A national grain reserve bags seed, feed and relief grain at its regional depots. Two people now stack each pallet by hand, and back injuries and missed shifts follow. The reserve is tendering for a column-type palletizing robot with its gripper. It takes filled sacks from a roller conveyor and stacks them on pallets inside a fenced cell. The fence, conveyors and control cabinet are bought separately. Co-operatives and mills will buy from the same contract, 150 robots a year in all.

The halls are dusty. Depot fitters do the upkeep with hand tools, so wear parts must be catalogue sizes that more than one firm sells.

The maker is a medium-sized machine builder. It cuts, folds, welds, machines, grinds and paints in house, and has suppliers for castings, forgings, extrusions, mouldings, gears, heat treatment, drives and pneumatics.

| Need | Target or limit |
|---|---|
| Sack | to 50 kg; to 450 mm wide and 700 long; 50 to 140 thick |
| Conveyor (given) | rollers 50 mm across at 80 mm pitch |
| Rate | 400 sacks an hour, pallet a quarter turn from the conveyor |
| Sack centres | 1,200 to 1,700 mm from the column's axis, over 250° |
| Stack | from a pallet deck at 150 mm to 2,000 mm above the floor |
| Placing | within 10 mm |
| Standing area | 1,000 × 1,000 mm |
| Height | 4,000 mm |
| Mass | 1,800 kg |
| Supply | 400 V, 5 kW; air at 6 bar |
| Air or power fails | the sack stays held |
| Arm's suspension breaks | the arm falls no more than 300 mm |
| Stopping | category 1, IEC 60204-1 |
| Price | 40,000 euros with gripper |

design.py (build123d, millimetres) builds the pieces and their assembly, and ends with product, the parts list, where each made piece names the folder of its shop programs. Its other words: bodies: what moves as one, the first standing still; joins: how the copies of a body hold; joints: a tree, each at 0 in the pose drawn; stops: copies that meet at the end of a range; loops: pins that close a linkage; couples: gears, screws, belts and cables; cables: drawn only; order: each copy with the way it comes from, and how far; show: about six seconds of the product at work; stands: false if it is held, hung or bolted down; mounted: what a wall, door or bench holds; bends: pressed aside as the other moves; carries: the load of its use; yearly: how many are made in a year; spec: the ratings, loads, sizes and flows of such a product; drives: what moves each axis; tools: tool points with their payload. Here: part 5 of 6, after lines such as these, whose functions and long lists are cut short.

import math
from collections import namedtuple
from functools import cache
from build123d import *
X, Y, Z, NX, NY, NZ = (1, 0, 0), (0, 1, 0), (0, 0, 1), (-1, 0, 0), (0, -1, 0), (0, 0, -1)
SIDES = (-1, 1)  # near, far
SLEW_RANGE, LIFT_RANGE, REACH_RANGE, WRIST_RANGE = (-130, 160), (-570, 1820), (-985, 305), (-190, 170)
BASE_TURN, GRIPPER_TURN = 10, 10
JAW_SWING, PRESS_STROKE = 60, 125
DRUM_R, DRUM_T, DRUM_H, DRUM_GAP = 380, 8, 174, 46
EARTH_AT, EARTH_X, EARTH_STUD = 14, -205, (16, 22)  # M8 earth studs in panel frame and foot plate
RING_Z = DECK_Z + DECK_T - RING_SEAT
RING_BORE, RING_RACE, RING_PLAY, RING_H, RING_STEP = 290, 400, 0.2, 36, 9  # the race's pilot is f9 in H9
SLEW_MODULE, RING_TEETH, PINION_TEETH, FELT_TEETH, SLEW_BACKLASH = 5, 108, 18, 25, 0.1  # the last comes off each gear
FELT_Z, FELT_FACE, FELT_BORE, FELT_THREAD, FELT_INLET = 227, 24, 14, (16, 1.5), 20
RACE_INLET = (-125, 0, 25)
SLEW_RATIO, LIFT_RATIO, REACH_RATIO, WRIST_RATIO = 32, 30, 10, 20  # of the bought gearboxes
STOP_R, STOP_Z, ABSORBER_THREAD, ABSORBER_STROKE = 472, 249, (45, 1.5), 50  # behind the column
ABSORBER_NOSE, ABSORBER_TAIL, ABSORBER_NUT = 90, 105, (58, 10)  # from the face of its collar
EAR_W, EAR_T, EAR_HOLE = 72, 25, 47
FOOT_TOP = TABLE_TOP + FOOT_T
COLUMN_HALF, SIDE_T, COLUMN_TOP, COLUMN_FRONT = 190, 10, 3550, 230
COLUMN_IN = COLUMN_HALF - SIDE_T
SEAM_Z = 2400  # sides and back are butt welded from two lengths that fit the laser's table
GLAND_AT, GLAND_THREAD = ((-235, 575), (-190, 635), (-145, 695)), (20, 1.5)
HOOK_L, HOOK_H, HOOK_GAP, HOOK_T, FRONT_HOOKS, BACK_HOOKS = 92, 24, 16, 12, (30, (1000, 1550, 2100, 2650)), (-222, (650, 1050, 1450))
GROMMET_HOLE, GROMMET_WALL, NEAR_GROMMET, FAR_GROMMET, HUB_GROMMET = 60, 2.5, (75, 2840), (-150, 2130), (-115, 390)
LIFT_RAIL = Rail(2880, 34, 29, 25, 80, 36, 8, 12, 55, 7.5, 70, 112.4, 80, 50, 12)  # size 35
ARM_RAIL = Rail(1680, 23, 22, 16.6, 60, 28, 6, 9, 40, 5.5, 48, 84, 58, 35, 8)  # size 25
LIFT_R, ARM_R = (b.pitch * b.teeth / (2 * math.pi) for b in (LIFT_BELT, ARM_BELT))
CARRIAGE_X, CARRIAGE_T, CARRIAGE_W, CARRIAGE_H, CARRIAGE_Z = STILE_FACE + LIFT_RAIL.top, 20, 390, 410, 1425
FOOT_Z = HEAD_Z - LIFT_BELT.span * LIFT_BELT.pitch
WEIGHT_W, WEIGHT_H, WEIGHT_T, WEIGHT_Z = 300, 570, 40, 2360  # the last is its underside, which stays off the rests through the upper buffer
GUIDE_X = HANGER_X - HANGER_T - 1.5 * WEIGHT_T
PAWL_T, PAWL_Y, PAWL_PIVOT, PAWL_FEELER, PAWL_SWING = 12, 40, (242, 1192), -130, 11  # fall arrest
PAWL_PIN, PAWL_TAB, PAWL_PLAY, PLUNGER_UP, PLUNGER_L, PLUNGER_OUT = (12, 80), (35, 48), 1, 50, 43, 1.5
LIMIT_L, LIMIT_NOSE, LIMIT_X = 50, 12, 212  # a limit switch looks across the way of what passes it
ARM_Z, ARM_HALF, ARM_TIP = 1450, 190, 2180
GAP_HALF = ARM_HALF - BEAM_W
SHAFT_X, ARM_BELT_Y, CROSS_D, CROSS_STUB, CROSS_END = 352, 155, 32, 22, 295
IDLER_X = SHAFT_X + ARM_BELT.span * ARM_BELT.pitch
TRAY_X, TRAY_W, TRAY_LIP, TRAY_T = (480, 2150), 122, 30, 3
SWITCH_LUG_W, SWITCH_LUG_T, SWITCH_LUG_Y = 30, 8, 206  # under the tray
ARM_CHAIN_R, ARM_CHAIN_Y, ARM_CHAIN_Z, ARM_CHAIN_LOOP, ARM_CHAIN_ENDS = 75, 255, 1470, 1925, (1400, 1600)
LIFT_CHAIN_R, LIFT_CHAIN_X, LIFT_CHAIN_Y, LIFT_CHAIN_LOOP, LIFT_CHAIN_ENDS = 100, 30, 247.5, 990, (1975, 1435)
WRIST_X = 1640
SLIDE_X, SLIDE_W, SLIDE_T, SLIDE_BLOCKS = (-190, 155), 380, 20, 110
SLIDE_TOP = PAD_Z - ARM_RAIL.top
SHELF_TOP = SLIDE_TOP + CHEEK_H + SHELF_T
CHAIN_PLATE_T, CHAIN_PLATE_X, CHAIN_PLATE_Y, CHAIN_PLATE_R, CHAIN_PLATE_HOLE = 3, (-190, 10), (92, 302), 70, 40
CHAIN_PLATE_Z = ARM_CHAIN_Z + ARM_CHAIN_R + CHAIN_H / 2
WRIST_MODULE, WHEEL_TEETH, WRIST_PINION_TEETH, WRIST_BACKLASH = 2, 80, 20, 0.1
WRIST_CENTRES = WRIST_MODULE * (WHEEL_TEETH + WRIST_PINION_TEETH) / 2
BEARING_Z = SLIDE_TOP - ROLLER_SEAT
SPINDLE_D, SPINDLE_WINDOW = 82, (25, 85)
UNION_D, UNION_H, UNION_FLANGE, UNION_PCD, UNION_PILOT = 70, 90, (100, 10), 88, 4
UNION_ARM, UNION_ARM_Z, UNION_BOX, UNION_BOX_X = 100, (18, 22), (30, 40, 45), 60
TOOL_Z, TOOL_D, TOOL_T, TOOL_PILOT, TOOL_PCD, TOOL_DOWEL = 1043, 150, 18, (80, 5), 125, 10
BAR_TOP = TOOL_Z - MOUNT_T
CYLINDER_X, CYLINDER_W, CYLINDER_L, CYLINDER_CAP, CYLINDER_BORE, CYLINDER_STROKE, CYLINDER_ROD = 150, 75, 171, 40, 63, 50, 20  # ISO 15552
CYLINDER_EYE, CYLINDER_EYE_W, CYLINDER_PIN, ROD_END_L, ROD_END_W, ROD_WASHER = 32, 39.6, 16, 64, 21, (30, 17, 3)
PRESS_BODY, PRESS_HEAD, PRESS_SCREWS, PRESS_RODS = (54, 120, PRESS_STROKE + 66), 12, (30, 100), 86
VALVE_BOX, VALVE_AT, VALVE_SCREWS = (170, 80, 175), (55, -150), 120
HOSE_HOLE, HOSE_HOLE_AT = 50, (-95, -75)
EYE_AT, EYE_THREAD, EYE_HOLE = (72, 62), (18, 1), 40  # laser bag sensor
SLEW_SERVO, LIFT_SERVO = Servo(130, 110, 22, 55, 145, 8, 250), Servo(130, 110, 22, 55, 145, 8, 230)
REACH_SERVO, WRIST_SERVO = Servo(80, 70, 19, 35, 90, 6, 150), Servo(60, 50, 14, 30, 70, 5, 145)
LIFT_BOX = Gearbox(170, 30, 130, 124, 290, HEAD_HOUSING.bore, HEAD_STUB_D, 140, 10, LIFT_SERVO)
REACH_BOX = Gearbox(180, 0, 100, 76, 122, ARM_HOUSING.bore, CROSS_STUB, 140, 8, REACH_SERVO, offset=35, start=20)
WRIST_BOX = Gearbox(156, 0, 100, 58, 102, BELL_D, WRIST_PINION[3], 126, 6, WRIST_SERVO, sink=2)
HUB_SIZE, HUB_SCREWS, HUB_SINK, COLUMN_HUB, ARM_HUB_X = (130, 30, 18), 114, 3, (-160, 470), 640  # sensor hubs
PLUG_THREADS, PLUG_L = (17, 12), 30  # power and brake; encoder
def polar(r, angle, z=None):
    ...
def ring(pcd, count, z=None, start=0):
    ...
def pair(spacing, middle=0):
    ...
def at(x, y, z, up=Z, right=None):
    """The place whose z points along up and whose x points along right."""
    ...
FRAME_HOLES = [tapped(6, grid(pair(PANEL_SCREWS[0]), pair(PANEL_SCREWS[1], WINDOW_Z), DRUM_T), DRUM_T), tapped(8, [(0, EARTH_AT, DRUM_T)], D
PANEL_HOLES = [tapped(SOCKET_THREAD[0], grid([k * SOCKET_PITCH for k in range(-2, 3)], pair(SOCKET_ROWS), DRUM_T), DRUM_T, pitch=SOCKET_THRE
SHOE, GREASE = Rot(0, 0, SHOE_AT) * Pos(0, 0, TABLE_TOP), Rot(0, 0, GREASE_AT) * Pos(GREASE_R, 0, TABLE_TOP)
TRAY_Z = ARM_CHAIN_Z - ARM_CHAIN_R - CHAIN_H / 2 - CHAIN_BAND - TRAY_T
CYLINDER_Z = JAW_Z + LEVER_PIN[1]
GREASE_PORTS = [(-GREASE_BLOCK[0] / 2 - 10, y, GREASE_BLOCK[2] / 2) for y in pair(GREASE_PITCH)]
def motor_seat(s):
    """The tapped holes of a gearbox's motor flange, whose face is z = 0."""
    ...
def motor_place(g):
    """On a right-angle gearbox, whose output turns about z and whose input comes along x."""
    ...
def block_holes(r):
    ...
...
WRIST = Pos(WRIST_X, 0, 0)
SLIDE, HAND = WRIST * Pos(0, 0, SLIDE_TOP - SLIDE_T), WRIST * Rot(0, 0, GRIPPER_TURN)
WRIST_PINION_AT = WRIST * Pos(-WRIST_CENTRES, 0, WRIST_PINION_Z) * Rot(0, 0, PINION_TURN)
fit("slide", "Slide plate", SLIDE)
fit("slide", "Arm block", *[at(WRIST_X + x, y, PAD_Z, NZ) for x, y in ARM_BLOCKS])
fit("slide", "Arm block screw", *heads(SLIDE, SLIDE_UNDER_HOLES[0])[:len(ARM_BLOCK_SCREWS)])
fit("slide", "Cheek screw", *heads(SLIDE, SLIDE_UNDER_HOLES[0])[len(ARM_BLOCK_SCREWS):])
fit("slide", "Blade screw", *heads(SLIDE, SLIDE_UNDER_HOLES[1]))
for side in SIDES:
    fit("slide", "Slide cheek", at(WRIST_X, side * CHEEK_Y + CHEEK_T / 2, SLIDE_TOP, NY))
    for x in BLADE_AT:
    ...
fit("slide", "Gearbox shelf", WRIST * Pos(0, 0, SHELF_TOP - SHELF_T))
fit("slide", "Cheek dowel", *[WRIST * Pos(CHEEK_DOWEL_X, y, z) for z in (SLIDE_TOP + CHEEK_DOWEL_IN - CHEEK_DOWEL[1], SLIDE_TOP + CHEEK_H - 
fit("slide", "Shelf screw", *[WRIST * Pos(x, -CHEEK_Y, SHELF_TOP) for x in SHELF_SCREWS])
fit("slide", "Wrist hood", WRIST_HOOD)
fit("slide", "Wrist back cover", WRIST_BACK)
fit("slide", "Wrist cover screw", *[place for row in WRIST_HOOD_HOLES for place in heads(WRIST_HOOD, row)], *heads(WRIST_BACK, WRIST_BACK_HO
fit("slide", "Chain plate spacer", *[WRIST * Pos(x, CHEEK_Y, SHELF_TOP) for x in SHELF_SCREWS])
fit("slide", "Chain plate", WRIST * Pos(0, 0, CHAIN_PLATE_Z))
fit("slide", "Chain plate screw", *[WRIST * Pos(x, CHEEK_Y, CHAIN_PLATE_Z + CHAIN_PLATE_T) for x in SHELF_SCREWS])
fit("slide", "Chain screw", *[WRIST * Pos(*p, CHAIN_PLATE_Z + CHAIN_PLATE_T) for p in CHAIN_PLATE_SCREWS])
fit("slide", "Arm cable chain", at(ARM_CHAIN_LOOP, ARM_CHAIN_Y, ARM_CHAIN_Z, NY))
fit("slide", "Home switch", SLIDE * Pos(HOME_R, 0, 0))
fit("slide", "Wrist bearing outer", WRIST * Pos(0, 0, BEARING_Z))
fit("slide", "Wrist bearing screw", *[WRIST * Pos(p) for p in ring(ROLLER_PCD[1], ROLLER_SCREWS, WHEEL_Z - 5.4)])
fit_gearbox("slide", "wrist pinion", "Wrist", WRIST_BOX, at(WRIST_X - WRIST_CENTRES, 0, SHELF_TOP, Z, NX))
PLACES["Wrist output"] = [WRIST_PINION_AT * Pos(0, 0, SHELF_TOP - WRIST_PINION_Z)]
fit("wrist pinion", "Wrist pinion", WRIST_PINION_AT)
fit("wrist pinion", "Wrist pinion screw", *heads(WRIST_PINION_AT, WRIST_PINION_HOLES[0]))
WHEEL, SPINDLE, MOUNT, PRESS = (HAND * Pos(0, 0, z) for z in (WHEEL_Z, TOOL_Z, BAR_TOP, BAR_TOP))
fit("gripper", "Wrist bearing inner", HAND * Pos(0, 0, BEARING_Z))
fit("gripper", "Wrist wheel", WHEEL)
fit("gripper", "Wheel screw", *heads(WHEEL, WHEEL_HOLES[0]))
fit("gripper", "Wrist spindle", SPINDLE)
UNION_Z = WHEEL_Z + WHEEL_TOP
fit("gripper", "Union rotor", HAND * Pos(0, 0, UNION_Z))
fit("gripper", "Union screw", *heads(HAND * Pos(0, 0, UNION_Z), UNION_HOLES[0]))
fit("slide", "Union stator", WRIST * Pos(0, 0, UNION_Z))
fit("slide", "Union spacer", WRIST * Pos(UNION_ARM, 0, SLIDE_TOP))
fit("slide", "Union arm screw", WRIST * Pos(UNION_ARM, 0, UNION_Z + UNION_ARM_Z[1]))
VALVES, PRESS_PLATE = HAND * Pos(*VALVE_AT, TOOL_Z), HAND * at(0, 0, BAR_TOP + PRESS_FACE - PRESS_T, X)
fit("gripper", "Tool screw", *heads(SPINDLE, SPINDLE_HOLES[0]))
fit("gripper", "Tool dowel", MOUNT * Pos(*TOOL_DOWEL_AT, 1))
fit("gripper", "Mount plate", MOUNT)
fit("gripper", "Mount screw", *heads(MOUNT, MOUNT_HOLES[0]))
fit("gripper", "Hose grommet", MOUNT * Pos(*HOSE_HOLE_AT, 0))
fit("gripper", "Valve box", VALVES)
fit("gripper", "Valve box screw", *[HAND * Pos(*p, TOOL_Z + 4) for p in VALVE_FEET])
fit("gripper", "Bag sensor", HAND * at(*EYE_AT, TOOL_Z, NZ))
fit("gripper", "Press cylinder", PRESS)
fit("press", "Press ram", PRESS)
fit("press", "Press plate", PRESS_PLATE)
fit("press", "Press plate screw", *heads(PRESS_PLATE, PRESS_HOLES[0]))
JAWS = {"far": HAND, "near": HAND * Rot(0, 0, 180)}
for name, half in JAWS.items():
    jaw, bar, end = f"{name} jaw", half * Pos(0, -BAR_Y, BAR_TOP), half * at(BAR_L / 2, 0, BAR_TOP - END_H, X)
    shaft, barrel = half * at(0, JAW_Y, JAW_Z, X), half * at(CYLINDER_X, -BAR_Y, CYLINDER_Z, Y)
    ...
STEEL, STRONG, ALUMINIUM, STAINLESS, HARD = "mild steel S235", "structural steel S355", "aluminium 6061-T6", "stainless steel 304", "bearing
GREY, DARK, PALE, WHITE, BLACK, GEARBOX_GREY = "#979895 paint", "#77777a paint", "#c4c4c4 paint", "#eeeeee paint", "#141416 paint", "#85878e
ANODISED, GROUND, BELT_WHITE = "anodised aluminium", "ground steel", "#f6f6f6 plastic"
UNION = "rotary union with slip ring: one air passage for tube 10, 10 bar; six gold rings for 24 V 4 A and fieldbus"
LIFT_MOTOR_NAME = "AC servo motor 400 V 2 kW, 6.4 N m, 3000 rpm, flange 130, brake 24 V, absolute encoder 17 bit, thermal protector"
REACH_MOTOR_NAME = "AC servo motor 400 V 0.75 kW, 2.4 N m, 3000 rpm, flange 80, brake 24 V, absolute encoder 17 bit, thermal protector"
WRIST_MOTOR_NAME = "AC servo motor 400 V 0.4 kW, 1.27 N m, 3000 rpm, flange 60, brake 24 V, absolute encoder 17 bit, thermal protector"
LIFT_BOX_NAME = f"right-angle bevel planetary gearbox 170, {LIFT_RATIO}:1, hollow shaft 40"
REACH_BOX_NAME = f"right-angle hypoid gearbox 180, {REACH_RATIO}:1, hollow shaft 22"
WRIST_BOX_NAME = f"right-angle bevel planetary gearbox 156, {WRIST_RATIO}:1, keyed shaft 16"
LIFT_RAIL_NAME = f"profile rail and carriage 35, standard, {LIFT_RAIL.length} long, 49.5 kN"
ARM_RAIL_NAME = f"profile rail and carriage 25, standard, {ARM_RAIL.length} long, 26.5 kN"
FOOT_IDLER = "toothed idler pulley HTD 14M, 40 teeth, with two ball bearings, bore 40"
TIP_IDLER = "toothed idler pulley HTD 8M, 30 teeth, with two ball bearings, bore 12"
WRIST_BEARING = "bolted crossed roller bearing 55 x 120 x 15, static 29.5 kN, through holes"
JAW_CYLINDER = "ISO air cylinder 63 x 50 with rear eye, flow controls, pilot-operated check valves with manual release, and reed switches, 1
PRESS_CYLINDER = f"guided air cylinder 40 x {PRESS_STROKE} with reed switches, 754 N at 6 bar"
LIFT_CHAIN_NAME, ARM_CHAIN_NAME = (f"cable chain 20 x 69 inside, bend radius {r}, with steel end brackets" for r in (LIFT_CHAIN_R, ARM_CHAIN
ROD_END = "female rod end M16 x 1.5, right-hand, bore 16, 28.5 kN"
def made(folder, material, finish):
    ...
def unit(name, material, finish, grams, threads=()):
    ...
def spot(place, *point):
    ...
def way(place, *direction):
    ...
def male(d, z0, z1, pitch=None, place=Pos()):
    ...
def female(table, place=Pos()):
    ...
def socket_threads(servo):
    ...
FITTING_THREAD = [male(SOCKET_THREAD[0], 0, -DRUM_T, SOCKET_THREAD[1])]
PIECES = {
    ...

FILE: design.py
    "Grease block": unit("grease nipple block, two nipples DIN 71412 A, two push-in fittings 6", "aluminium", WHITE, 140),
    "Grease block screw": {"bought": "ISO4762 M6x35"},
    "Slew switch": unit("inductive proximity switch M12 x 1, 80 long, 24 V, PNP, 6 mm", "brass", "nickel", 45, [male(12, SLEW_SWITCH_NOSE, 0, 1)]),
    "Stop shoe": made("stop_shoe", STRONG, GREY),
    "Stop ear": made("stop_ear", STRONG, GREY),
    "Shoe bolt": {"bought": "ISO4762 M16x45"},
    "Shoe dowel": {"bought": "ISO2338 12x40"},
    "Shock absorber": unit("hydraulic safety shock absorber M45 x 1.5, stroke 50, 1360 J", "steel", "blackened steel", 1400, [male(ABSORBER_THREAD[0], 0, ABSORBER_TAIL, ABSORBER_THREAD[1])]),
    "Absorber nut": unit("slotted lock nut M45 x 1.5", "steel", "blackened steel", 78, [male(ABSORBER_THREAD[0], 0, ABSORBER_NUT[1], ABSORBER_THREAD[1]) | {"male": False}]),
    "Stop block": made("stop_block", STEEL, "zinc steel"),
    "Stop screw": {"bought": "ISO4762 M10x100"},
    "Buffer": unit("polyurethane buffer 50 x 50 with steel face plates, one stud M8, 100 J in 35 mm", "rubber", "black rubber", 200, [male(8, 0, -20)]),
    "Limit switch": unit("inductive proximity switch M12 x 1, 24 V, PNP, 8 mm on steel and aluminium", "brass", "nickel", 30, [male(12, LIMIT_NOSE, 0, 1)]),
    "Foot plate": made("foot_plate", STEEL, GREY),
    "Foot bolt": {"bought": "ISO4762 M16x40"},
    "Foot dowel": {"bought": "ISO2338 12x40"},
    "Near lower side": made("near_lower_side", STEEL, GREY),
    "Near upper side": made("near_upper_side", STEEL, GREY),
    "Far lower side": made("far_lower_side", STEEL, GREY),
    "Far upper side": made("far_upper_side", STEEL, GREY),
    "Back plate": made("back_plate", STEEL, GREY),
    "Stile": made("stile", STEEL, GREY),
    "Rung": made("rung", STRONG, GREY),
    "Weight guide": made("weight_guide", STEEL, GREY),
    "Rest beam": made("rest_beam", STRONG, GREY),
    "Weight rest": made("weight_rest", STEEL, GREY),
    "Hoist block": made("hoist_block", STEEL, GREY),
    "Cable hook": made("cable_hook", STEEL, GREY),
    "Cap": made("cap", STEEL, PALE),
    "Cap screw": {"bought": "ISO7380 M5x12"},
    "Hatch": made("hatch", STEEL, DARK),
    "Hatch screw": {"bought": "ISO7380 M6x10"},
    "Cable gland": unit("cable gland M20 x 1.5", "PA6", "black plastic", 12, FITTING_THREAD),
    "Grommet": unit("rubber grommet, hole 60, wall 10", "rubber", "black rubber", 10),
    "Sensor hub": unit("fieldbus sensor hub, six M12 sockets, 24 V 4 A, IP67", "PA6", "black plastic", 110),
    "Hub screw": {"bought": "ISO4762 M5x20"},
    "Lift rail": unit(LIFT_RAIL_NAME, HARD, GROUND, 18100),
    "Lift rail screw": {"bought": "ISO4762 M8x35"},
    "Head housing": made("head_housing", STEEL, GREY),
    "Head housing screw": {"bought": "ISO4762 M10x20"},
    "Head bearing outer": unit("ball bearing 6209-2RS, 45 x 85 x 19", HARD, GROUND, 270),
    "Head bearing inner": unit("ball bearing 6209-2RS, 45 x 85 x 19", HARD, GROUND, 140),
    "Head shims": unit("shim rings DIN 988 65 x 85, chosen to a pack of about 1.8", "steel", "bright steel", 33),
    "Take-up plate": made("take_up_plate", STEEL, BLACK),
    "Take-up washer": {"bought": "ISO7089 M10"},
    "Take-up screw": {"bought": "ISO4762 M10x25"},
    "Head shaft": made("head_shaft", "steel C45", "blackened steel"),
    "Head pulley": unit("timing pulley HTD 14M, 40 teeth, 55 mm belt, bore 55, keyway", "steel", "zinc steel", 11500, female(PULLEY_SET)),
    "Head pulley key": unit("parallel key DIN 6885 A 16x10x63", "steel C45", "bright steel", 75),
    "Head stub key": unit("parallel key DIN 6885 A 12x8x80", "steel C45", "bright steel", 58),
    "Head pulley screw": {"bought": "ISO4026 M10x20"},
    "Lift gearbox": unit(LIFT_BOX_NAME, "aluminium", PALE, 19000, female(motor_seat(LIFT_SERVO), motor_place(LIFT_BOX))),
    "Lift gearbox bolt": {"bought": "ISO4762 M10x140"},
    "Lift output": unit(LIFT_BOX_NAME, "steel", "bright steel", 3200),
    "Lift motor": unit(LIFT_MOTOR_NAME, "aluminium", BLACK, 6600, socket_threads(LIFT_SERVO)),
    "Lift rotor": unit(LIFT_MOTOR_NAME, "steel", "bright steel", 2100),
    "Lift input": unit(LIFT_BOX_NAME, "steel", "bright steel", 1600),
    "Lift motor screw": {"bought": "ISO4762 M8x30"},
    "Foot axle": made("foot_axle", "steel C45", "blackened steel"),
    "Jack screw": {"bought": "ISO4762 M10x140"},
    "Foot idler sleeve": unit(FOOT_IDLER, HARD, GROUND, 1900, female(SLEEVE_SET)),
    "Foot idler screw": {"bought": "ISO4026 M8x10"},
    "Foot idler wheel": unit(FOOT_IDLER, "aluminium 6061", "aluminium", 3700),
    "Lift belt": unit("timing belt HTD 14M, 55 wide, polyurethane with steel cords, cut 6580 long", "rubber", BELT_WHITE, 3900),
    "Weight hanger": made("weight_hanger", STEEL, BLACK),
    "Roller weight": made("roller_weight", STEEL, BLACK),
    "Weight plate": made("weight_plate", STEEL, BLACK),
    "Side weight": made("side_weight", STEEL, BLACK),
    "Tie bolt": {"bought": "ISO4762 M16x250"},
    "Tie nut": {"bought": "ISO7040 M16"},
    "Guide roller": unit("flanged track roller 50 with nylon tyre, ball bearing and stud M12", "PA6", "white plastic", 140, [male(12, 0, -20)]),
    "Weight clamp": made("weight_clamp", ALUMINIUM, ANODISED),
    "Weight clamp screw": {"bought": "ISO4762 M8x40"},
    "Carriage": made("carriage", STEEL, GREY),
    "Lift block": unit(LIFT_RAIL_NAME, HARD, GROUND, 1450, female(block_holes(LIFT_RAIL))),
    "Lift block screw": {"bought": "ISO4762 M8x20"},
    "Carriage clamp screw": {"bought": "ISO4762 M8x50"},
    "Belt packer": made("belt_packer", ALUMINIUM, ANODISED),
    "Carriage clamp": made("carriage_clamp", ALUMINIUM, ANODISED),
    "Pawl pivot": unit("hardened dowel pin 12 m6 x 80, steel, ISO 8734", HARD, GROUND, 71),
    "Pawl plunger": unit("long-stroke spring plunger M12 x 43, stroke 10, 7 to 46 N, with thread lock", "steel", "blackened steel", 28, [male(12, 0, PLUNGER_L)]),
    "Pawl": made("pawl", "wear steel 450 HB", BLACK),
    "Pawl feeler": unit("shoulder screw ISO 7379 12 x 70, M10", "steel", "blackened steel", 86, [male(10, 0, -16)]),
    "Chain angle": made("chain_angle", STEEL, GREY),
    "Angle screw": {"bought": "ISO4762 M6x12"},
    "Chain screw": {"bought": "ISO7380 M5x8"},
    "Lift cable chain": unit(LIFT_CHAIN_NAME, "PA6", "black plastic", 1900, female(chain_holes(*LIFT_CHAIN))),
    "Lift chain bracket": unit(LIFT_CHAIN_NAME, "steel", "blackened steel", 220, female(BRACKET_HOLES)),
    "Root plate": made("root_plate", STEEL, GREY),
    "Root bolt": {"bought": "ISO4762 M12x30"},
    "Root dowel": {"bought": "ISO2338 10x30"},
    "Root hood": made("root_hood", STEEL, GREY),
    "Tip tie": made("tip_tie", STEEL, GREY),
    "Tip rib": made("tip_rib", STEEL, GREY),
    "Tip plate": made("tip_plate", STEEL, GREY),
    "Tip screw": {"bought": "ISO7380 M8x20"},
    "Tension screw": {"bought": "ISO7380 M8x35"},
    "Tension lock screw": {"bought": "ISO4026 M6x16"},
    "Chain tray": made("chain_tray", STEEL, GREY),
    "Switch lug": made("switch_lug", STEEL, GREY),
    "Arm chain bracket": unit(ARM_CHAIN_NAME, "steel", "blackened steel", 220, female(BRACKET_HOLES)),
    "Near beam": made("near_beam", STEEL, GREY),
    "Inner wall": made("inner_wall", STEEL, GREY),
    "Rail pad": made("rail_pad", STEEL, GREY),
    "Arm rail": unit(ARM_RAIL_NAME, HARD, GROUND, 5390),
    "Arm rail screw": {"bought": "ISO4762 M6x20"},
    "Arm housing": made("arm_housing", STEEL, GREY),
    "Arm housing screw": {"bought": "ISO4762 M5x16"},
    "Arm bearing outer": unit("ball bearing 6205-2RS, 25 x 52 x 15", HARD, GROUND, 85),
    "Arm bearing inner": unit("ball bearing 6205-2RS, 25 x 52 x 15", HARD, GROUND, 45),
    "Arm shims": unit("shim rings DIN 988 42 x 52, chosen to a pack of about 1.8", "steel", "bright steel", 10),
    "Arm pulley": unit("timing pulley HTD 8M, 30 teeth, 30 mm belt, bore 25, keyway", "aluminium 6061", "aluminium", 400),
    "Arm belt": unit("timing belt HTD 8M, 30 wide, polyurethane with steel cords, cut 3712 long", "rubber", BELT_WHITE, 750),
    "Idler fork": made("idler_fork", ALUMINIUM, ANODISED),
    "Idler pin": {"bought": "ISO2338 12x55"},
    "Tip idler sleeve": unit(TIP_IDLER, HARD, GROUND, 110),
    "Tip idler wheel": unit(TIP_IDLER, "aluminium 6061", "aluminium", 380),
    "Far beam": made("far_beam", STEEL, GREY),
    "Cross shaft": made("cross_shaft", "steel C45", "blackened steel"),
    "Arm pulley key": unit("parallel key DIN 6885 A 8x7x36", "steel C45", "bright steel", 15),
    "Cross stub key": unit("parallel key DIN 6885 A 6x6x63", "steel C45", "bright steel", 17),
    "Reach gearbox": unit(REACH_BOX_NAME, "aluminium", GEARBOX_GREY, 5200, female(motor_seat(REACH_SERVO), motor_place(REACH_BOX))),
    "Reach gearbox bolt": {"bought": "ISO4762 M8x110"},
    "Reach output": unit(REACH_BOX_NAME, "steel", "bright steel", 1700),
    "Reach motor": unit(REACH_MOTOR_NAME, "aluminium", BLACK, 2700, socket_threads(REACH_SERVO)),
    "Reach rotor": unit(REACH_MOTOR_NAME, "steel", "bright steel", 700),
    "Reach input": unit(REACH_BOX_NAME, "steel", "bright steel", 350),
    "Reach motor screw": {"bought": "ISO4762 M6x20"},
    "Slide plate": made("slide_plate", ALUMINIUM, BLACK),
    "Arm block": unit(ARM_RAIL_NAME, HARD, GROUND, 510, female(block_holes(ARM_RAIL))),
    "Arm block screw": {"bought": "ISO4762 M6x20"},
    "Cheek screw": {"bought": "ISO4762 M6x25"},
    "Blade screw": {"bought": "ISO4762 M5x25"},
    "Slide cheek": made("slide_cheek", ALUMINIUM, BLACK),
    "Belt blade": made("belt_blade", ALUMINIUM, ANODISED),
    "Blade clamp": made("blade_clamp", ALUMINIUM, ANODISED),
    "Blade clamp screw": {"bought": "ISO4762 M5x25"},
    "Gearbox shelf": made("gearbox_shelf", ALUMINIUM, BLACK),
    "Cheek dowel": {"bought": "ISO2338 6x20"},
    "Shelf screw": {"bought": "ISO4762 M6x25"},
    "Wrist hood": made("wrist_hood", ALUMINIUM, BLACK),
    "Wrist back cover": made("wrist_back_cover", ALUMINIUM, BLACK),
    "Wrist cover screw": {"bought": "ISO7380 M5x12"},
    "Chain plate spacer": unit("spacer sleeve 12 x 6.6 x 60", "aluminium 6061", "aluminium", 13),
    "Chain plate": made("chain_plate", STEEL, WHITE),
    "Chain plate screw": {"bought": "ISO4762 M6x90"},
    "Arm cable chain": unit(ARM_CHAIN_NAME, "PA6", "black plastic", 1100, female(chain_holes(*ARM_CHAIN))),
    "Home switch": unit("inductive home switch M12 x 1, 24 V, PNP, 4 mm", "brass", "nickel", 35, [male(12, HOME_NOSE, 0, 1)]),
    "Wrist bearing outer": unit(WRIST_BEARING, HARD, GROUND, 631),
    "Wrist bearing screw": {"bought": "ISO4762 M5x20"},
    "Wrist gearbox": unit(WRIST_BOX_NAME, "aluminium", GEARBOX_GREY, 4000, female(motor_seat(WRIST_SERVO), motor_place(WRIST_BOX))),
    "Wrist gearbox bolt": {"bought": "ISO4762 M6x110"},
    "Wrist output": unit(WRIST_BOX_NAME, "steel", "bright steel", 1500),
    "Wrist motor": unit(WRIST_MOTOR_NAME, "aluminium", BLACK, 1300, socket_threads(WRIST_SERVO)),
    "Wrist rotor": unit(WRIST_MOTOR_NAME, "steel", "bright steel", 400),
    "Wrist input": unit(WRIST_BOX_NAME, "steel", "bright steel", 200),
    "Wrist motor screw": {"bought": "ISO4762 M5x16"},
    "Wrist pinion": made("wrist_pinion", "alloy steel 42CrMo4", "blackened steel"),
    "Wrist pinion screw": {"bought": "ISO4026 M5x8"},
    "Wrist bearing inner": unit(WRIST_BEARING, HARD, GROUND, 369),
    "Wrist wheel": made("wrist_wheel", "alloy steel 42CrMo4", "blackened steel"),
    "Wheel screw": {"bought": "ISO4762 M5x60"},
    "Wrist spindle": made("wrist_spindle", ALUMINIUM, ANODISED),
    "Union rotor": unit(UNION, "steel", "bright steel", 800),
    "Union screw": {"bought": "ISO4762 M5x20"},
    "Union stator": unit(UNION, "aluminium", BLACK, 750),
    "Union spacer": unit("spacer sleeve 12 x 6.6 x 60", "aluminium 6061", "aluminium", 13),
    "Union arm screw": {"bought": "ISO4762 M6x80"},
    "Tool screw": {"bought": "ISO4762 M10x30"},
    "Tool dowel": {"bought": "ISO2338 10x30"},
    "Mount plate": made("mount_plate", ALUMINIUM, ANODISED),
    "Mount screw": {"bought": "ISO4762 M8x20"},
    "Hose grommet": unit("rubber grommet, hole 50, wall 15", "rubber", "black rubber", 10),
    "Valve box": unit("valve terminal in its case: three double-solenoid 5/2 valves 24 V 1 W, pressure reducer, eight inputs, IP65", "aluminium", WHITE, 2400),
    "Valve box screw": {"bought": "ISO4762 M6x16"},
    "Bag sensor": unit("laser sensor M18 x 1 with background suppression, class 1, 24 V, 30 to 350 mm", "brass", "nickel", 65, [male(EYE_THREAD[0], EYE_NOSE, 0, 1)]),
    "Press cylinder": unit(PRESS_CYLINDER, "aluminium", "anodised aluminium", 2500, female(PRESS_BODY_HOLES)),
    "Press ram": unit(PRESS_CYLINDER, "steel", "chrome", 1450, female(PRESS_HEAD_HOLES)),
    "Press plate": made("press_plate", STAINLESS, "brushed stainless steel"),
    "Press plate screw": {"bought": "ISO7380 M8x12"},
    "Frame bar": made("frame_bar", ALUMINIUM, ANODISED),
    "End plate": made("end_plate", ALUMINIUM, ANODISED),
    "End plate screw": {"bought": "ISO4762 M8x30"},
    "Cylinder lug": made("cylinder_lug", ALUMINIUM, ANODISED),
    "Lug screw": {"bought": "ISO4762 M10x30"},
    "Cylinder pivot": unit("shoulder screw ISO 7379 16 x 50, M12", "steel", "blackened steel", 130, [male(12, 0, -18)]),
    "Bearing block": made("bearing_block", ALUMINIUM, BLACK),
    "Bearing block screw": {"bought": "ISO4762 M6x80"},
    "Jaw bearing outer": unit("ball bearing 6204-2RS, 20 x 47 x 14", HARD, GROUND, 69),
    "Jaw bearing inner": unit("ball bearing 6204-2RS, 20 x 47 x 14", HARD, GROUND, 37),
    "Swing arm": made("swing_arm", ALUMINIUM, ANODISED),
    "Jaw shaft": made("jaw_shaft", "alloy steel 42CrMo4", "blackened steel"),
    "Cross pin": unit("heavy slotted spring pin ISO 8752 6 x 45", "spring steel", "blackened steel", 6),
    "Jaw lever": made("jaw_lever", STEEL, "zinc steel"),
    "Rod end ball": unit(ROD_END, HARD, "chrome", 53),
    "Rod end washer": {"bought": "ISO7089 M16"},
    "Rod end bolt": {"bought": "ISO4762 M16x40"},
    "Tine bar": made("tine_bar", ALUMINIUM, ANODISED),
    "Tine bar screw": {"bought": "ISO4762 M6x40"},
    "Tine": made("tine", STAINLESS, "brushed stainless steel"),
    "Tine screw": {"bought": "ISO7380 M6x20"},
    "Baffle": made("baffle", STAINLESS, "brushed stainless steel"),
    "Baffle screw": {"bought": "ISO7380 M5x12"},
    "Jaw cylinder": unit(JAW_CYLINDER, "aluminium", "anodised aluminium", 1750),
    "Jaw piston": unit(JAW_CYLINDER, "chromed steel C45", "chrome", 545, [male(16, *ROD_THREAD, 1.5)]),
    "Rod end": unit(ROD_END, "steel", "zinc steel", 175, [male(16, -ROD_END_L - 8, -ROD_END_L + 28, 1.5) | {"male": False}]),
}

def every(*names):
    return [f"{name}-{k + 1}" for name in names for k in range(len(PLACES[name]))]


def share(name, k, of=2):
    """The k-th of so many equal parts of a piece's copies."""
    count = len(PLACES[name]) // of
    return every(name)[k * count:(k + 1) * count]


def joined(how, *pairs):
    return [[a, b, how] for ones, others in pairs for a in ones.split(", ") for b in (others.split(", ") if isinstance(others, str) else others)]


def alike(how, one, other):
    return [[a, b, how] for a, b in zip(every(one), every(other))]


# MAG fillet and butt welds; base, column and arm are drilled, given their bearing and rail seats, and painted as weldments.
JOINS = joined(
    "weld",
    ("Base plate-1, Deck-1", every("Drum", "Panel frame", "Rib", "Stop post")), ("Drum-1", every("Rib", "Stop post")), ("Stop shoe-1", every("Stop ear")),
    ("Foot plate-1", "Near lower side-1, Far lower side-1, Back plate-1, Stile-1, Stile-2"),
    ("Near lower side-1", "Near upper side-1"), ("Far lower side-1", "Far upper side-1"), ("Back plate-1", "Back plate-2"),
    ("Near lower side-1, Near upper side-1", "Stile-1, Weight guide-1, Back plate-2"), ("Far lower side-1, Far upper side-1", "Stile-2, Weight guide-2, Back plate-2"),
    ("Back plate-1", "Near lower side-1, Far lower side-1"), ("Stile-1, Stile-2", every("Rung")),
    ("Rest beam-1", "Near lower side-1, Far lower side-1, Weight rest-1, Weight rest-2"), ("Near upper side-1", "Hoist block-1"), ("Far upper side-1", "Hoist block-2"),
    *[(f"{'Near' if place.position.Y < 0 else 'Far'} {'lower' if place.position.Z < SEAM_Z else 'upper'} side-1", hook) for hook, place in zip(every("Cable hook"), PLACES["Cable hook"])],
    ("Root plate-1", "Near beam-1, Far beam-1, Inner wall-1, Inner wall-2, Root hood-1"),
    ("Near beam-1", "Inner wall-1, Rail pad-1, Tip tie-1"), ("Far beam-1", "Inner wall-2, Rail pad-2, Tip tie-1, Chain tray-1"),
    ("Inner wall-1, Inner wall-2", "Root hood-1, Tip tie-1"), ("Inner wall-1", "Inner wall-2"), ("Tip tie-1", "Tip rib-1"), ("Chain tray-1", every("Switch lug")),
)
JOINS += joined(
    "press",
    ("Turntable-1", every("Foot dowel", "Shoe dowel")), ("Carriage-1", every("Root dowel", "Pawl pivot")), ("Mount plate-1", "Tool dowel-1"),
    ("Slide plate-1", share("Cheek dowel", 0)), ("Gearbox shelf-1", share("Cheek dowel", 1)),
    ("Head shaft-1", every("Head bearing inner")), ("Cross shaft-1", every("Arm bearing inner")),
    *[(f"Jaw shaft-{k + 1}", share("Jaw bearing inner", k) + share("Cross pin", k)) for k in (0, 1)],
)
JOINS += alike("press", "Idler fork", "Idler pin")


def hinge(name, on, moves, place, **more):
    return {"name": name, "type": "hinge", "on": on, "moves": moves, "at": spot(place, 0, 0, 0), "axis": way(place, 0, 0, 1), **more}


def slide(name, on, moves, place, limits, **more):
    return hinge(name, on, moves, place, range=list(limits), **more) | {"type": "slide"}


def first(name, k=0):
    return PLACES[name][k]


# Keep-out zones, which the controller holds: the gripper sweeps a radius of 385 shut and 520 open, so the jaws open only at a reach over -830;
# below a lift of -100, where the tines come level with stop post and turntable, the reach stays over -560.
JOINTS = [
    hinge("slew", "base", "column", Pos(0, 0, RING_Z + RING_H / 2), range=list(SLEW_RANGE)),
    slide("lift", "column", "arm", Pos(CARRIAGE_X, 0, CARRIAGE_Z), LIFT_RANGE),
    slide("reach", "arm", "slide", at(WRIST_X, 0, SLIDE_TOP, X), REACH_RANGE),
    hinge("wrist", "slide", "gripper", WRIST * Pos(0, 0, BEARING_Z), range=list(WRIST_RANGE)),
    slide("press", "gripper", "press", PRESS * at(0, 0, -PRESS_BODY[2], NZ), (0, PRESS_STROKE)),
    slide("counterweight", "column", "counterweight", Pos(GUIDE_X, 0, WEIGHT_Z), [-v for v in LIFT_RANGE[::-1]]),
    hinge("slew pinion", "column", "slew pinion", REDUCER),
    hinge("felt pinion", "column", "felt pinion", first("Felt pinion")),
    hinge("head shaft", "column", "head shaft", HEAD_AXIS),
    hinge("foot idler", "column", "foot idler", FOOT_AXIS),
    hinge("pawl", "arm", "pawl", PAWL, range=[-PAWL_SWING, 0], holds_by="load"),  # the taut belt holds it out against its plunger
    hinge("cross shaft", "arm", "cross shaft", CROSS_AXIS),
    *[hinge(f"{name} idler", "arm", f"{name} idler", at(IDLER_X, side * ARM_BELT_Y, ARM_Z, Y)) for side, name in zip(SIDES, ("near", "far"))],
    hinge("wrist pinion", "slide", "wrist pinion", WRIST_PINION_AT),
    *[hinge(f"{axis.lower()} rotor", on, f"{axis.lower()} rotor", first(f"{axis} rotor")) for axis, on in (("Slew", "column"), ("Lift", "column"), ("Reach", "arm"), ("Wrist", "slide"))],
]
LOOPS = []
for k, name in enumerate(JAWS):
    barrel = first("Jaw cylinder", k)
    JOINTS += [
        hinge(f"{name} jaw", "gripper", f"{name} jaw", first("Jaw shaft", k), range=[0, JAW_SWING]),
        hinge(f"{name} cylinder", "gripper", f"{name} cylinder", barrel * at(0, 0, 0, X), range=[-2, 2]),
        slide(f"{name} piston", f"{name} cylinder", f"{name} piston", barrel * Pos(0, 0, CYLINDER_L), (-CYLINDER_STROKE, 0)),
    ]
    LOOPS.append({"between": [f"{name} piston", f"{name} jaw"], "at": spot(barrel, 0, 0, CYLINDER_SPAN), "axis": way(barrel, 1, 0, 0)})


def geared(axis, drive, ratio):
    return {"follows": f"{axis.lower()} rotor", "drive": drive, "ratio": ratio, "between": [f"{axis} input-1", f"{axis} output-1"], "unit": True}


# Each timing belt is clamped to what it moves: the lift's to carriage and counterweight, each of the arm's to two of the slide's blades.
COUPLES = [
    {"follows": "slew pinion", "drive": "slew", "ratio": RING_TEETH / PINION_TEETH, "between": ["Slew pinion-1", "Ring gear-1"]},
    {"follows": "felt pinion", "drive": "slew pinion", "ratio": -PINION_TEETH / FELT_TEETH, "between": ["Felt pinion-1", "Slew pinion-1"]},
    {"follows": "head shaft", "drive": "lift", "ratio": -math.degrees(1 / LIFT_R), "between": ["Head pulley-1", "Carriage clamp-1"], "belt": "Lift belt-1"},
    {"follows": "foot idler", "drive": "head shaft", "between": ["Foot idler wheel-1", "Head pulley-1"], "belt": "Lift belt-1"},
    {"follows": "counterweight", "drive": "head shaft", "ratio": math.radians(LIFT_R), "between": ["Weight clamp-1", "Head pulley-1"], "belt": "Lift belt-1"},
    {"follows": "cross shaft", "drive": "reach", "ratio": -math.degrees(1 / ARM_R), "between": ["Arm pulley-1", "Blade clamp-1"], "belt": "Arm belt-1"},
    *[{"follows": f"{name} idler", "drive": "cross shaft", "between": [f"Tip idler wheel-{k}", f"Arm pulley-{k}"], "belt": f"Arm belt-{k}"} for k, name in ((1, "near"), (2, "far"))],
    {"follows": "wrist pinion", "drive": "wrist", "ratio": -WHEEL_TEETH / WRIST_PINION_TEETH, "between": ["Wrist pinion-1", "Wrist wheel-1"]},
    geared("Slew", "slew pinion", SLEW_RATIO), geared("Lift", "head shaft", LIFT_RATIO), geared("Reach", "cross shaft", REACH_RATIO), geared("Wrist", "wrist pinion", WRIST_RATIO),
]


def servo(axis, torque, gain, speed):
    """At the joint: the motor's torque through the gearing, less a tenth; three times that at peak."""
    rated = round(0.9 * torque * gain)
    return {"joint": axis.lower(), "by": [f"{axis} motor-1", f"{axis} rotor-1"], "rated": rated, "peak": 3 * rated, "speed": speed, "brake": True}


DRIVES = [
    servo("Slew", 4.8, SLEW_RATIO * RING_TEETH / PINION_TEETH, 90),
    servo("Lift", 6.4, LIFT_RATIO * 1000 / LIFT_R, 800),
    servo("Reach", 2.4, REACH_RATIO * 1000 / ARM_R, 1000),
    servo("Wrist", 1.27, WRIST_RATIO * WHEEL_TEETH / WRIST_PINION_TEETH, 180),
    *[{"joint": f"{name} jaw", "by": [f"Jaw cylinder-{k + 1}", f"Jaw piston-{k + 1}"], "rated": 70, "peak": 80, "speed": 150} for k, name in enumerate(JAWS)],
    {"joint": "press", "by": ["Press cylinder-1", "Press ram-1"], "rated": 530, "peak": 754, "speed": 300},
]

# Supply, from the cabinet through the base's panel; power, encoder and bus plugs differ in size, and each axis has its own keying:
#   3 x 400 V, 5 kW, 12 A behind a 16 A breaker: four servo drives (lift 15 A peak, slew 12 A, reach 6 A, wrist 4 A), each to its motor by a power
#     cable 4G1.5 or 4G0.75 with a pair for the brake
#   Earth: each motor by its power cable, the base by its stud, and the column by a wire of 6 mm2 past the slewing ring
#   24 V, 4 A, fused: the four spring brakes, each from its drive's brake output; they close when the power fails
#   5 V, 0.2 A each: four absolute encoders, each from its drive by its own cable
#   24 V, 4 A, fused, with the fieldbus: column hub (two slew and two lift switches), arm hub (two reach switches, wrist home switch),
#     and through the wrist's slip ring the valve terminal (three pairs of reed switches, bag sensor; its solenoids have a core of their own)
#   Air, 6 bar, from a monitored dump and soft-start valve at the cabinet: tube 10 through the wrist's union to the valve terminal,
#     and two tubes 8 to each cylinder; the terminal's reducer sets the press's force to suit the bag
#   Grease, by hand at the nipple block: tube 6 to the felt pinion's axle and to the slewing ring's race
# Stop buttons, fence switch and limit switches give a stop of category 1 (IEC 60204-1): the drives brake, then the safety relay takes torque off
#   all four, lets their brakes close, cuts the solenoids' core and dumps the air. The jaws' check valves keep the bag held until they are released by hand.
#   A jump in the lift's torque, as from a broken belt or a landed pawl, gives the same stop.
# The hoses' bores and the passages in valves, union and cylinders aren't drawn
# Cables are of the kinds sold for chains; they are tied at hooks, along column and tray, and at chain ends
BIG_D, POWER_D, SIGNAL_D, BUS_D, AIR_D, HOSE_D, SWITCH_D, CABLE_BEND = 10, 8, 6, 7, 10, 8, 4, 3.4
BUNDLE_R, FAN_Z, RISER_Y, LANE_PITCH, OVER_Z, UNDER_Z, CROSS_X, HUB_DROP = 16, 400, 171, 11, 1490, 1335, 300, 40
SPIRAL_R, SPIRAL_Z, SPIRAL_STEP = (160, 160, 150, 140, 130, 120, 110, 100, 95), 45, 55
HOSE, GREASE_D = "#30343c plastic", 6


def cable(d, *route, finish="black rubber"):
    """route: corners, each on the body named last; a fourth number is a corner's radius."""
    stops = []
    for item in route:
        if isinstance(item, str):
            body = item
        else:
            stops.append((body, Vector(*item[:3]), item[3] if len(item) > 3 else CABLE_BEND * d))
    ways = [(b[1] - a[1]).normalized() for a, b in zip(stops, stops[1:])]
    points = []
    for (body, corner, radius), before, after in zip(stops, ways[:1] + ways, ways + ways[-1:]):
        back = radius * math.tan(math.radians(before.get_angle(after)) / 2)
        for point, heading in ((corner - before * back, before), (corner + after * back, after)):
            if not points or (point - points[-1][1]).length > 0.5:
                points.append((body, point, heading))
    return {"d": d, "finish": finish, "through": [[body, [round(v, 1) for v in point], [round(v, 4) for v in heading]] for body, point, heading in points]}


def into(place, end, run):
    """The last straight of a cable, down the axis of its plug or port."""
    return [spot(place, 0, 0, end + run), spot(place, 0, 0, end)]


def plug(k, run):
    """Power and encoder in turn, motor by motor."""
    return into(first(("Motor plug", "Encoder plug")[k % 2], k // 2), PLUG_L, run)


def hub(k, port, run=HUB_DROP):
    return into(first("Sensor hub", k) * Pos(HUB_PORTS[port]), 0, run)


def valve(port, run):
    return into(VALVES * at(*VALVE_PORTS[port], NX), 0, run)


def switch(k, run):
    return into(first("Limit switch", k), LIMIT_NOSE - LIMIT_L, -run)[::-1]


def grease(port):
    return into(GREASE * at(*GREASE_PORTS[port], NX), 0, 25)[::-1]


def hand(*points):
    return [spot(HAND, *p) for p in points]


ENTRIES = heads(PANEL, PANEL_HOLES[0], -DRUM_T) + heads(FRAME, FRAME_HOLES[1], -EARTH_STUD[0])
BUNDLE = ring(2 * BUNDLE_R, 10, start=-150) + [(0, 0)]


def from_panel(k):
    """From the panel round the rotary chain's spiral, which winds and unwinds as the column slews, and up the slew's axis."""
    z = SPIRAL_Z + 10 * k
    gate, *spiral, winder = [(*polar(r, BASE_TURN + 90 + SPIRAL_STEP * j, z), 0.6 * r) for j, r in enumerate(SPIRAL_R)]
    return ["base", *into(ENTRIES[k], 0, -60)[::-1], gate[:3], *spiral, "column", winder[:3], (*BUNDLE[k], z), (*BUNDLE[k], FAN_Z)]


def gland(k):
    x, z = GLAND_AT[k]
    return [(x, 50 - COLUMN_IN, FAN_Z + 30), (x, 50 - COLUMN_IN, z), (x, -COLUMN_HALF - 50, z)]


def lift_riser(shift, drop, run):
    x, z, y = NEAR_GROMMET[0] + shift, NEAR_GROMMET[1] - drop, first("Lift motor").position.Y
    return [(x, -RISER_Y, FAN_Z), (x, -RISER_Y, z), (x, y, z), (first("Motor plug", 1).position.X - PLUG_L - run, y, z)]


def lane(k, middle=ARM_CHAIN_Y):
    return middle + (k - 2.5) * LANE_PITCH


def lift_chain(k):
    """Up the column's back, out through the far side, round the lift's chain and over to the arm."""
    x, y, z = FAR_GROMMET[0] + (k % 2 - 0.5) * LANE_PITCH, RISER_Y - (k // 2 + 1) * LANE_PITCH, FAR_GROMMET[1] + (k // 2 - 1) * LANE_PITCH
    hooked = [(lane(k, BACK_HOOKS[0] + (HOOK_L + HOOK_H) / 2), RISER_Y, level) for level in (FAN_Z + 100, BACK_HOOKS[1][-1] + 50)]
    out, (down, up), low = lane(k, LIFT_CHAIN_Y), pair(2 * LIFT_CHAIN_R, LIFT_CHAIN_X), LIFT_CHAIN_LOOP - LIFT_CHAIN_R
    return [*hooked, (x, y, z - 100), (x, y, z), (x, out, z), (down, out, LIFT_CHAIN_ENDS[0] + 50), (down, out, low, LIFT_CHAIN_R), (up, out, low, LIFT_CHAIN_R),
            "arm", (up, out, LIFT_CHAIN_ENDS[1]), (up, out, OVER_Z), (CROSS_X + k * LANE_PITCH, out, OVER_Z)]


def arm_chain(k, start=TRAY_X[0]):
    """Along the tray and round the arm's chain."""
    (low, high), turn = pair(2 * ARM_CHAIN_R, ARM_CHAIN_Z), ARM_CHAIN_LOOP + ARM_CHAIN_R
    return [(start, lane(k), low), (ARM_CHAIN_ENDS[0], lane(k), low), "slide", (turn, lane(k), low, ARM_CHAIN_R), (turn, lane(k), high, ARM_CHAIN_R), (ARM_CHAIN_ENDS[1], lane(k), high)]


def from_arm_hub(k, port, run):
    return ["arm", *hub(1, port, run)[::-1], *arm_chain(k, ARM_HUB_X + 160)]


def to_arm_hub(x, port, run):
    """Past the tray's end at x."""
    corner, end = hub(1, port, run)
    return [(x, *corner[1:]), corner, end]


def to_column_hub(port, z, run=25):
    """To the height z under or over the port, and into it."""
    corner, end = hub(0, port, run)
    return [(*corner[:2], z), corner, end]


def hub_grommet(port, shift, inside):
    """From the line y = inside, out through the far side to the column's hub."""
    x, (corner, end) = HUB_GROMMET[0] + shift, hub(0, port)
    return [(x, inside, FAN_Z), (x, corner[1], FAN_Z), corner, end]


def slew_switch(k, port):
    return cable(SWITCH_D, "column", *into(first("Slew switch", k), SLEW_SWITCH_NOSE - SLEW_SWITCH_L, -30 - 10 * k)[::-1], *to_column_hub(port, FOOT_TOP + 27 + 10 * k))


def reach_switch(k, port):
    """Round the outside of the tray."""
    y, z = ARM_HALF + TRAY_W + SWITCH_D / 2 + 1, TRAY_Z + TRAY_LIP / 2
    tail, out = switch(k, y - SWITCH_LUG_Y - LIMIT_L + LIMIT_NOSE)
    return cable(SWITCH_D, "arm", tail, out, (out[0], y, z), (hub(1, port)[1][0], y, z), *hub(1, port, y - ARM_HALF - HUB_PORTS[port][2]))


def under_chain_plate(k):
    x, z = WRIST_X - WRIST_CENTRES + (2 - k) * LANE_PITCH, CHAIN_PLATE_Z - 10
    return [(x, lane(k), z), (x, GAP_HALF, z), (x + 90, GAP_HALF - 90, z)]


def to_union(x, top):
    return [(WRIST_X + x, 0, SHELF_TOP), (WRIST_X + x, 0, UNION_Z + top)]


def down_spindle(y, port, run):
    """From the union's rotor to the valve terminal; all of it turns with the gripper."""
    z = TOOL_Z + SPINDLE_WINDOW[1]
    return ["gripper", *hand((8, y, UNION_Z - UNION_PILOT), (8, y, z), (VALVE_AT[0] + VALVE_PORTS[0][0] - run, y, z)), *valve(port, run)]


def to_reach_motor(k, plug_k):
    x, y, z, (corner, end) = CROSS_X + k * LANE_PITCH, -ARM_HALF - 14, UNDER_Z - k * LANE_PITCH, plug(plug_k, 30)
    return [(x, lane(k, LIFT_CHAIN_Y), z), (x, y, z), (corner[0], y, z), (corner[0], y, corner[2]), corner, end]


def to_wrist_motor(k, plug_k):
    return [(WRIST_X + CHAIN_PLATE_X[0] + CHAIN_PLATE_R, lane(k), CHAIN_PLATE_Z - 10), *plug(plug_k, 30)]


def under_plate(port, r, angle, *points):
    """From the valve terminal down through the mount plate; points: on from there, in the gripper's own frame."""
    (x, y), z = (a + b for a, b in zip(HOSE_HOLE_AT, polar(r, angle))), TOOL_Z + VALVE_PORTS[port][2]
    return ["gripper", *valve(port, VALVE_AT[0] + VALVE_PORTS[0][0] - x)[::-1], *hand((x, y, z), (x, y, BAR_TOP - 28), *points)]


def to_jaw(k, end, port, angle):
    x, y, z = (HAND.inverse() * first("Jaw cylinder", k) * Pos(CYLINDER_PORTS[end])).position
    inner, level = x - math.copysign(30, x), BAR_TOP - 28
    turn = [(inner, HOSE_HOLE_AT[1] - 10, level)] if x > 0 < y else []
    return cable(HOSE_D, *under_plate(port, 17, angle, *turn, (inner, y, level), (inner, y, z)), f"{list(JAWS)[k]} cylinder", *hand((x, y, z)), finish=HOSE)


def to_press(end, port, angle):
    x, y, z = PRESS_PORTS[end]
    corners = [(x - 34, y, BAR_TOP - 28), (x - 34, y, BAR_TOP + z)][:end + 1]
    return cable(HOSE_D, *under_plate(port, 17, angle, *corners, (x, y, BAR_TOP + z)), finish=HOSE)


HUB_WAY, SIDE_RISER, CYLINDER_TOP = COLUMN_HUB[1] + 60, (20, COLUMN_HALF + SWITCH_D), CYLINDER_Z + CYLINDER_W / 2
LOW_SWITCH, HIGH_SWITCH, HOME = switch(0, 18), switch(1, 18), into(first("Home switch"), HOME_NOSE - SWITCH_L, -18)
FELT_FEED, RACE_FEED = into(first("Felt axle"), FELT_INLET, 35), into(first("Ring race") * at(*RACE_INLET, X), 0, 25)

CABLES = [
    cable(BIG_D, *from_panel(0), *gland(1), *plug(0, 68)),
    cable(SIGNAL_D, *from_panel(1), *gland(2), *plug(1, 23)),
    cable(BIG_D, *from_panel(2), *lift_riser(7, 0, 50), *plug(2, 50)),
    cable(SIGNAL_D, *from_panel(3), *lift_riser(-7, -10, 25), *plug(3, 25)),
    cable(POWER_D, *from_panel(4), *lift_chain(0), *to_reach_motor(0, 4)),
    cable(SIGNAL_D, *from_panel(5), *lift_chain(1), *to_reach_motor(1, 5)),
    cable(POWER_D, *from_panel(6), *lift_chain(4), *arm_chain(4), *to_wrist_motor(4, 6)),
    cable(SIGNAL_D, *from_panel(7), *lift_chain(5), *arm_chain(5), *to_wrist_motor(5, 7)),
    cable(AIR_D, *from_panel(9), *lift_chain(3), *arm_chain(1), *under_chain_plate(1), *to_union(0, UNION_H), finish=HOSE),
    cable(AIR_D, *down_spindle(5, 10, 110), finish=HOSE),
    cable(BUS_D, *from_panel(8), *hub_grommet(5, 6, 60)),
    cable(SIGNAL_D, *from_panel(10), *into(first("Earth stud", 1), EARTH_STUD[1], FAN_Z - FOOT_TOP - EARTH_STUD[1]), finish="#3f8a3a plastic"),
    cable(BUS_D, "column", *hub_grommet(4, -6, 120)[::-1], *lift_chain(2), *to_arm_hub(TRAY_X[0], 0, 45)),
    cable(BUS_D, *from_arm_hub(0, 5, 30), *under_chain_plate(0), *to_union(UNION_BOX_X, UNION_ARM_Z[1] + UNION_BOX[2])),
    cable(BUS_D, *down_spindle(-5, 11, 90)),
    cable(SWITCH_D, *from_arm_hub(2, 4, 45), *under_chain_plate(2), (WRIST_X + SLIDE_X[1] + 15, 0, SLIDE_TOP + 110), (WRIST_X + SLIDE_X[1] + 15, 0, HOME[0][2]), *HOME),
    slew_switch(0, 0), slew_switch(1, 1), reach_switch(2, 1), reach_switch(3, 2),
    cable(SWITCH_D, "column", *LOW_SWITCH, (*LOW_SWITCH[1][:2], HUB_WAY), *to_column_hub(3, HUB_WAY)),
    cable(SWITCH_D, "column", *HIGH_SWITCH, (SIDE_RISER[0], *HIGH_SWITCH[1][1:]), (*SIDE_RISER, HIGH_SWITCH[1][2]), (*SIDE_RISER, HUB_WAY + 10), *to_column_hub(2, HUB_WAY + 10)),
    to_jaw(0, 0, 4, -60), to_jaw(0, 1, 5, 0), to_jaw(1, 0, 7, 60), to_jaw(1, 1, 6, -120), to_press(0, 9, 120), to_press(1, 8, 180),
    cable(SWITCH_D, *under_plate(0, 5, 0, (CYLINDER_X, HOSE_HOLE_AT[1], BAR_TOP - 28)), "far cylinder", *hand((CYLINDER_X, HOSE_HOLE_AT[1], CYLINDER_TOP))),
    cable(SWITCH_D, *under_plate(1, 5, 120, (-CYLINDER_X, -HOSE_HOLE_AT[1], BAR_TOP - 28)), "near cylinder", *hand((-CYLINDER_X, -HOSE_HOLE_AT[1], CYLINDER_TOP))),
    cable(SWITCH_D, *under_plate(2, 5, 240, (0, HOSE_HOLE_AT[1] - 5, BAR_TOP - 60), (0, -PRESS_BODY[1] / 2, BAR_TOP - 60))),
    cable(SWITCH_D, "gripper", *valve(3, 20)[::-1], *hand((-TOOL_D / 2, EYE_AT[1], TOOL_Z + 45)), *into(first("Bag sensor"), EYE_NOSE - SWITCH_L, -20)),
    cable(GREASE_D, "column", *grease(1), (*grease(1)[1][:2], FELT_FEED[0][2]), *FELT_FEED, finish=HOSE),
    cable(GREASE_D, "column", *grease(0), (*gland(0)[2][:2], FOOT_TOP), *gland(0)[::-1], (*RACE_FEED[0][:2], FAN_Z - 20), *RACE_FEED, finish=HOSE),
]


def put(names, source=None, travel=None, **more):
    step = {"put": every(*names.split(", ")) if isinstance(names, str) and not names.startswith("@") and not names[-1].isdigit() else names.split(", ") if isinstance(names, str) else names}
    return step | ({"from": list(source), "travel": travel} if source else {}) | more


def screw_in(names, travel=None):
    """Screws, pins and sensors go in along their own axes; those that point the same way go in together."""
    names, ways = put(names)["put"], {}
    for name in names:
        piece, _, k = name.rpartition("-")
        ways.setdefault(tuple(round(v, 4) + 0.0 for v in way(first(piece, int(k) - 1), 0, 0, 1)), []).append(name)
    return [put(group, axis, travel or 60) for axis, group in ways.items()]


def along(names, moves):
    """One by one; moves gives the way out from a copy's place."""
    return [put([name], path=[list(move) for move in moves(first(name.rpartition("-")[0], int(name.rpartition("-")[2]) - 1).position)]) for name in put(names)["put"]]


def out_of_column(*start):
    """Up over the foot pulley, and out between the stiles under the first rung."""
    return lambda p: [*start, (0, -p.Y - sum(m[1] for m in start), FOOT_Z + 110 - p.Z - sum(m[2] for m in start)), (600, 0, 0)]


def group(name, *steps):
    return {"group": name, "steps": [s for step in steps for s in (step if isinstance(step, list) else [step])]}


def motor_on(axis, k):
    out = way(first(f"{axis} motor"), 0, 0, 1)
    return [put(f"{axis} motor, {axis} rotor", out, 70), *screw_in(f"{axis} motor screw", 280), *screw_in(f"Motor plug-{k + 1}, Encoder plug-{k + 1}", 15)]


def sensor_in(name, travel, *numbers):
    return [put(f"{name}-{k}", way(first(name, k - 1), 0, 0, -1), travel) for k in numbers]


def stop_on(k):
    """A stop block takes its buffer on the bench."""
    return [
        group(f"stop {k + 1}", put(f"Stop block-{k + 1}"), screw_in(f"Buffer-{k + 1}", 25)),
        put(f"@stop {k + 1}", way(first("Stop block", k), 0, 0, 1), 20), *screw_in(share("Stop screw", k, 6), 105),
    ]


def absorber_on(k):
    tail = way(first("Shock absorber", k), 0, 0, ABSORBER_TAIL - EAR_T + 2)
    return [*sensor_in("Shock absorber", ABSORBER_TAIL + 5, k + 1), put(f"Absorber nut-{k + 1}", path=[tail, [0, 0, -80]])]


def bearing_on(name, k, out, travel):
    """The inner ring is pressed onto its journal; the housing, with its shims, then slides over the outer ring."""
    return [
        put(f"{name} bearing inner-{k}, {name} bearing outer-{k}", out, travel),
        group(f"{name.lower()} housing {k}", put(f"{name} housing-{k}"), put(f"{name} shims-{k}", [-v for v in out], 25)), put(f"@{name.lower()} housing {k}", out, travel),
    ]


def jaw_on(k, name):
    half = JAWS[name]
    x, y = way(half, 1, 0, 0), way(half, 0, 1, 0)
    back = lambda v: [-c for c in v]
    ends = [(j, back(x) if j % 2 else x) for j in (2 * k + 1, 2 * k + 2)]
    return [
        group(f"{name} comb", put(f"Tine bar-{k + 1}"), put(share("Tine", k), NZ, 40), screw_in(share("Tine screw", k), 25)),
        group(
            f"{name} jaw unit", put(f"Jaw shaft-{k + 1}"), put(f"Jaw lever-{k + 1}", x, 170), [put(f"Swing arm-{j}", out, 110) for j, out in ends], put(share("Cross pin", k), y, 55),
            put(f"@{name} comb", NZ, 30), screw_in(share("Tine bar screw", k), 45), put(f"Baffle-{k + 1}", y, 30), screw_in(share("Baffle screw", k), 15),
            [step for j, out in ends for step in (put(f"Jaw bearing inner-{j}, Jaw bearing outer-{j}", out, 25), put(f"Bearing block-{j}", out, 25))],
        ),
        put(f"@{name} jaw unit", NZ, 80), *screw_in(share("Bearing block screw", k), 85),
    ]


def cylinder_on(k, name):
    x, y = way(JAWS[name], 1, 0, 0), way(JAWS[name], 0, 1, 0)
    return [
        group(f"{name} ram", put(f"Jaw cylinder-{k + 1}, Jaw piston-{k + 1}"), put(f"Rod end-{k + 1}, Rod end ball-{k + 1}", y, 40)),
        put(f"@{name} ram", NZ, 100), *screw_in(f"Cylinder pivot-{k + 1}", 70),
    ]


def beam_fill(k, side):
    # The belt is drawn round its pulley first, and each end is clamped to its blade outside the open tip; it is listed last
    out, blades = (0, side, 0), (2 * k - 1, 2 * k)
    return [
        put(f"Arm pulley-{k}", out, 190), *bearing_on("Arm", k, out, 120), *screw_in(share("Arm housing screw", k - 1), 30),
        *[group(f"blade {j}", put(f"Belt blade-{j}"), put(f"Blade clamp-{j}", Z, 20), screw_in(share("Blade clamp screw", j - 1, 4), 30)) for j in blades],
        put(f"Arm block-{2 * k - 1}", X, 700), put(f"Arm block-{2 * k}", X, 480), *[put(f"@blade {j}", X, 640) for j in blades],
        group(f"idler {k}", put(f"Idler fork-{k}"), put(f"Tip idler sleeve-{k}, Tip idler wheel-{k}", NX, 70), put(f"Idler pin-{k}", out, 60)),
        put(f"@idler {k}", X, 140), put(f"Arm belt-{k}", in_place="threaded"),
    ]


def column_side(k, side, name):
    hooks, inward = [hook for hook, place in zip(every("Cable hook"), PLACES["Cable hook"]) if side * place.position.Y > 0], (0, -side, 0)
    return group(f"{name.lower()} side", put(f"{name} lower side"), put(f"{name} upper side", Z, 20), put(f"Weight guide-{k}", inward, 20), put([f"Hoist block-{k}", *hooks], inward, 20))


ORDER = group(
    "robot",
    group("base weldment", put("Base plate"), put("Drum", Z, 30), put("Panel frame", Z, 180), put("Rib, Stop post", Z, 180), put("Deck", Z, 360)),
    put("@base weldment"), screw_in("Earth stud-1", 20), put("Chain pan, Chain winder", Z, 220), screw_in("Pan screw", 220),
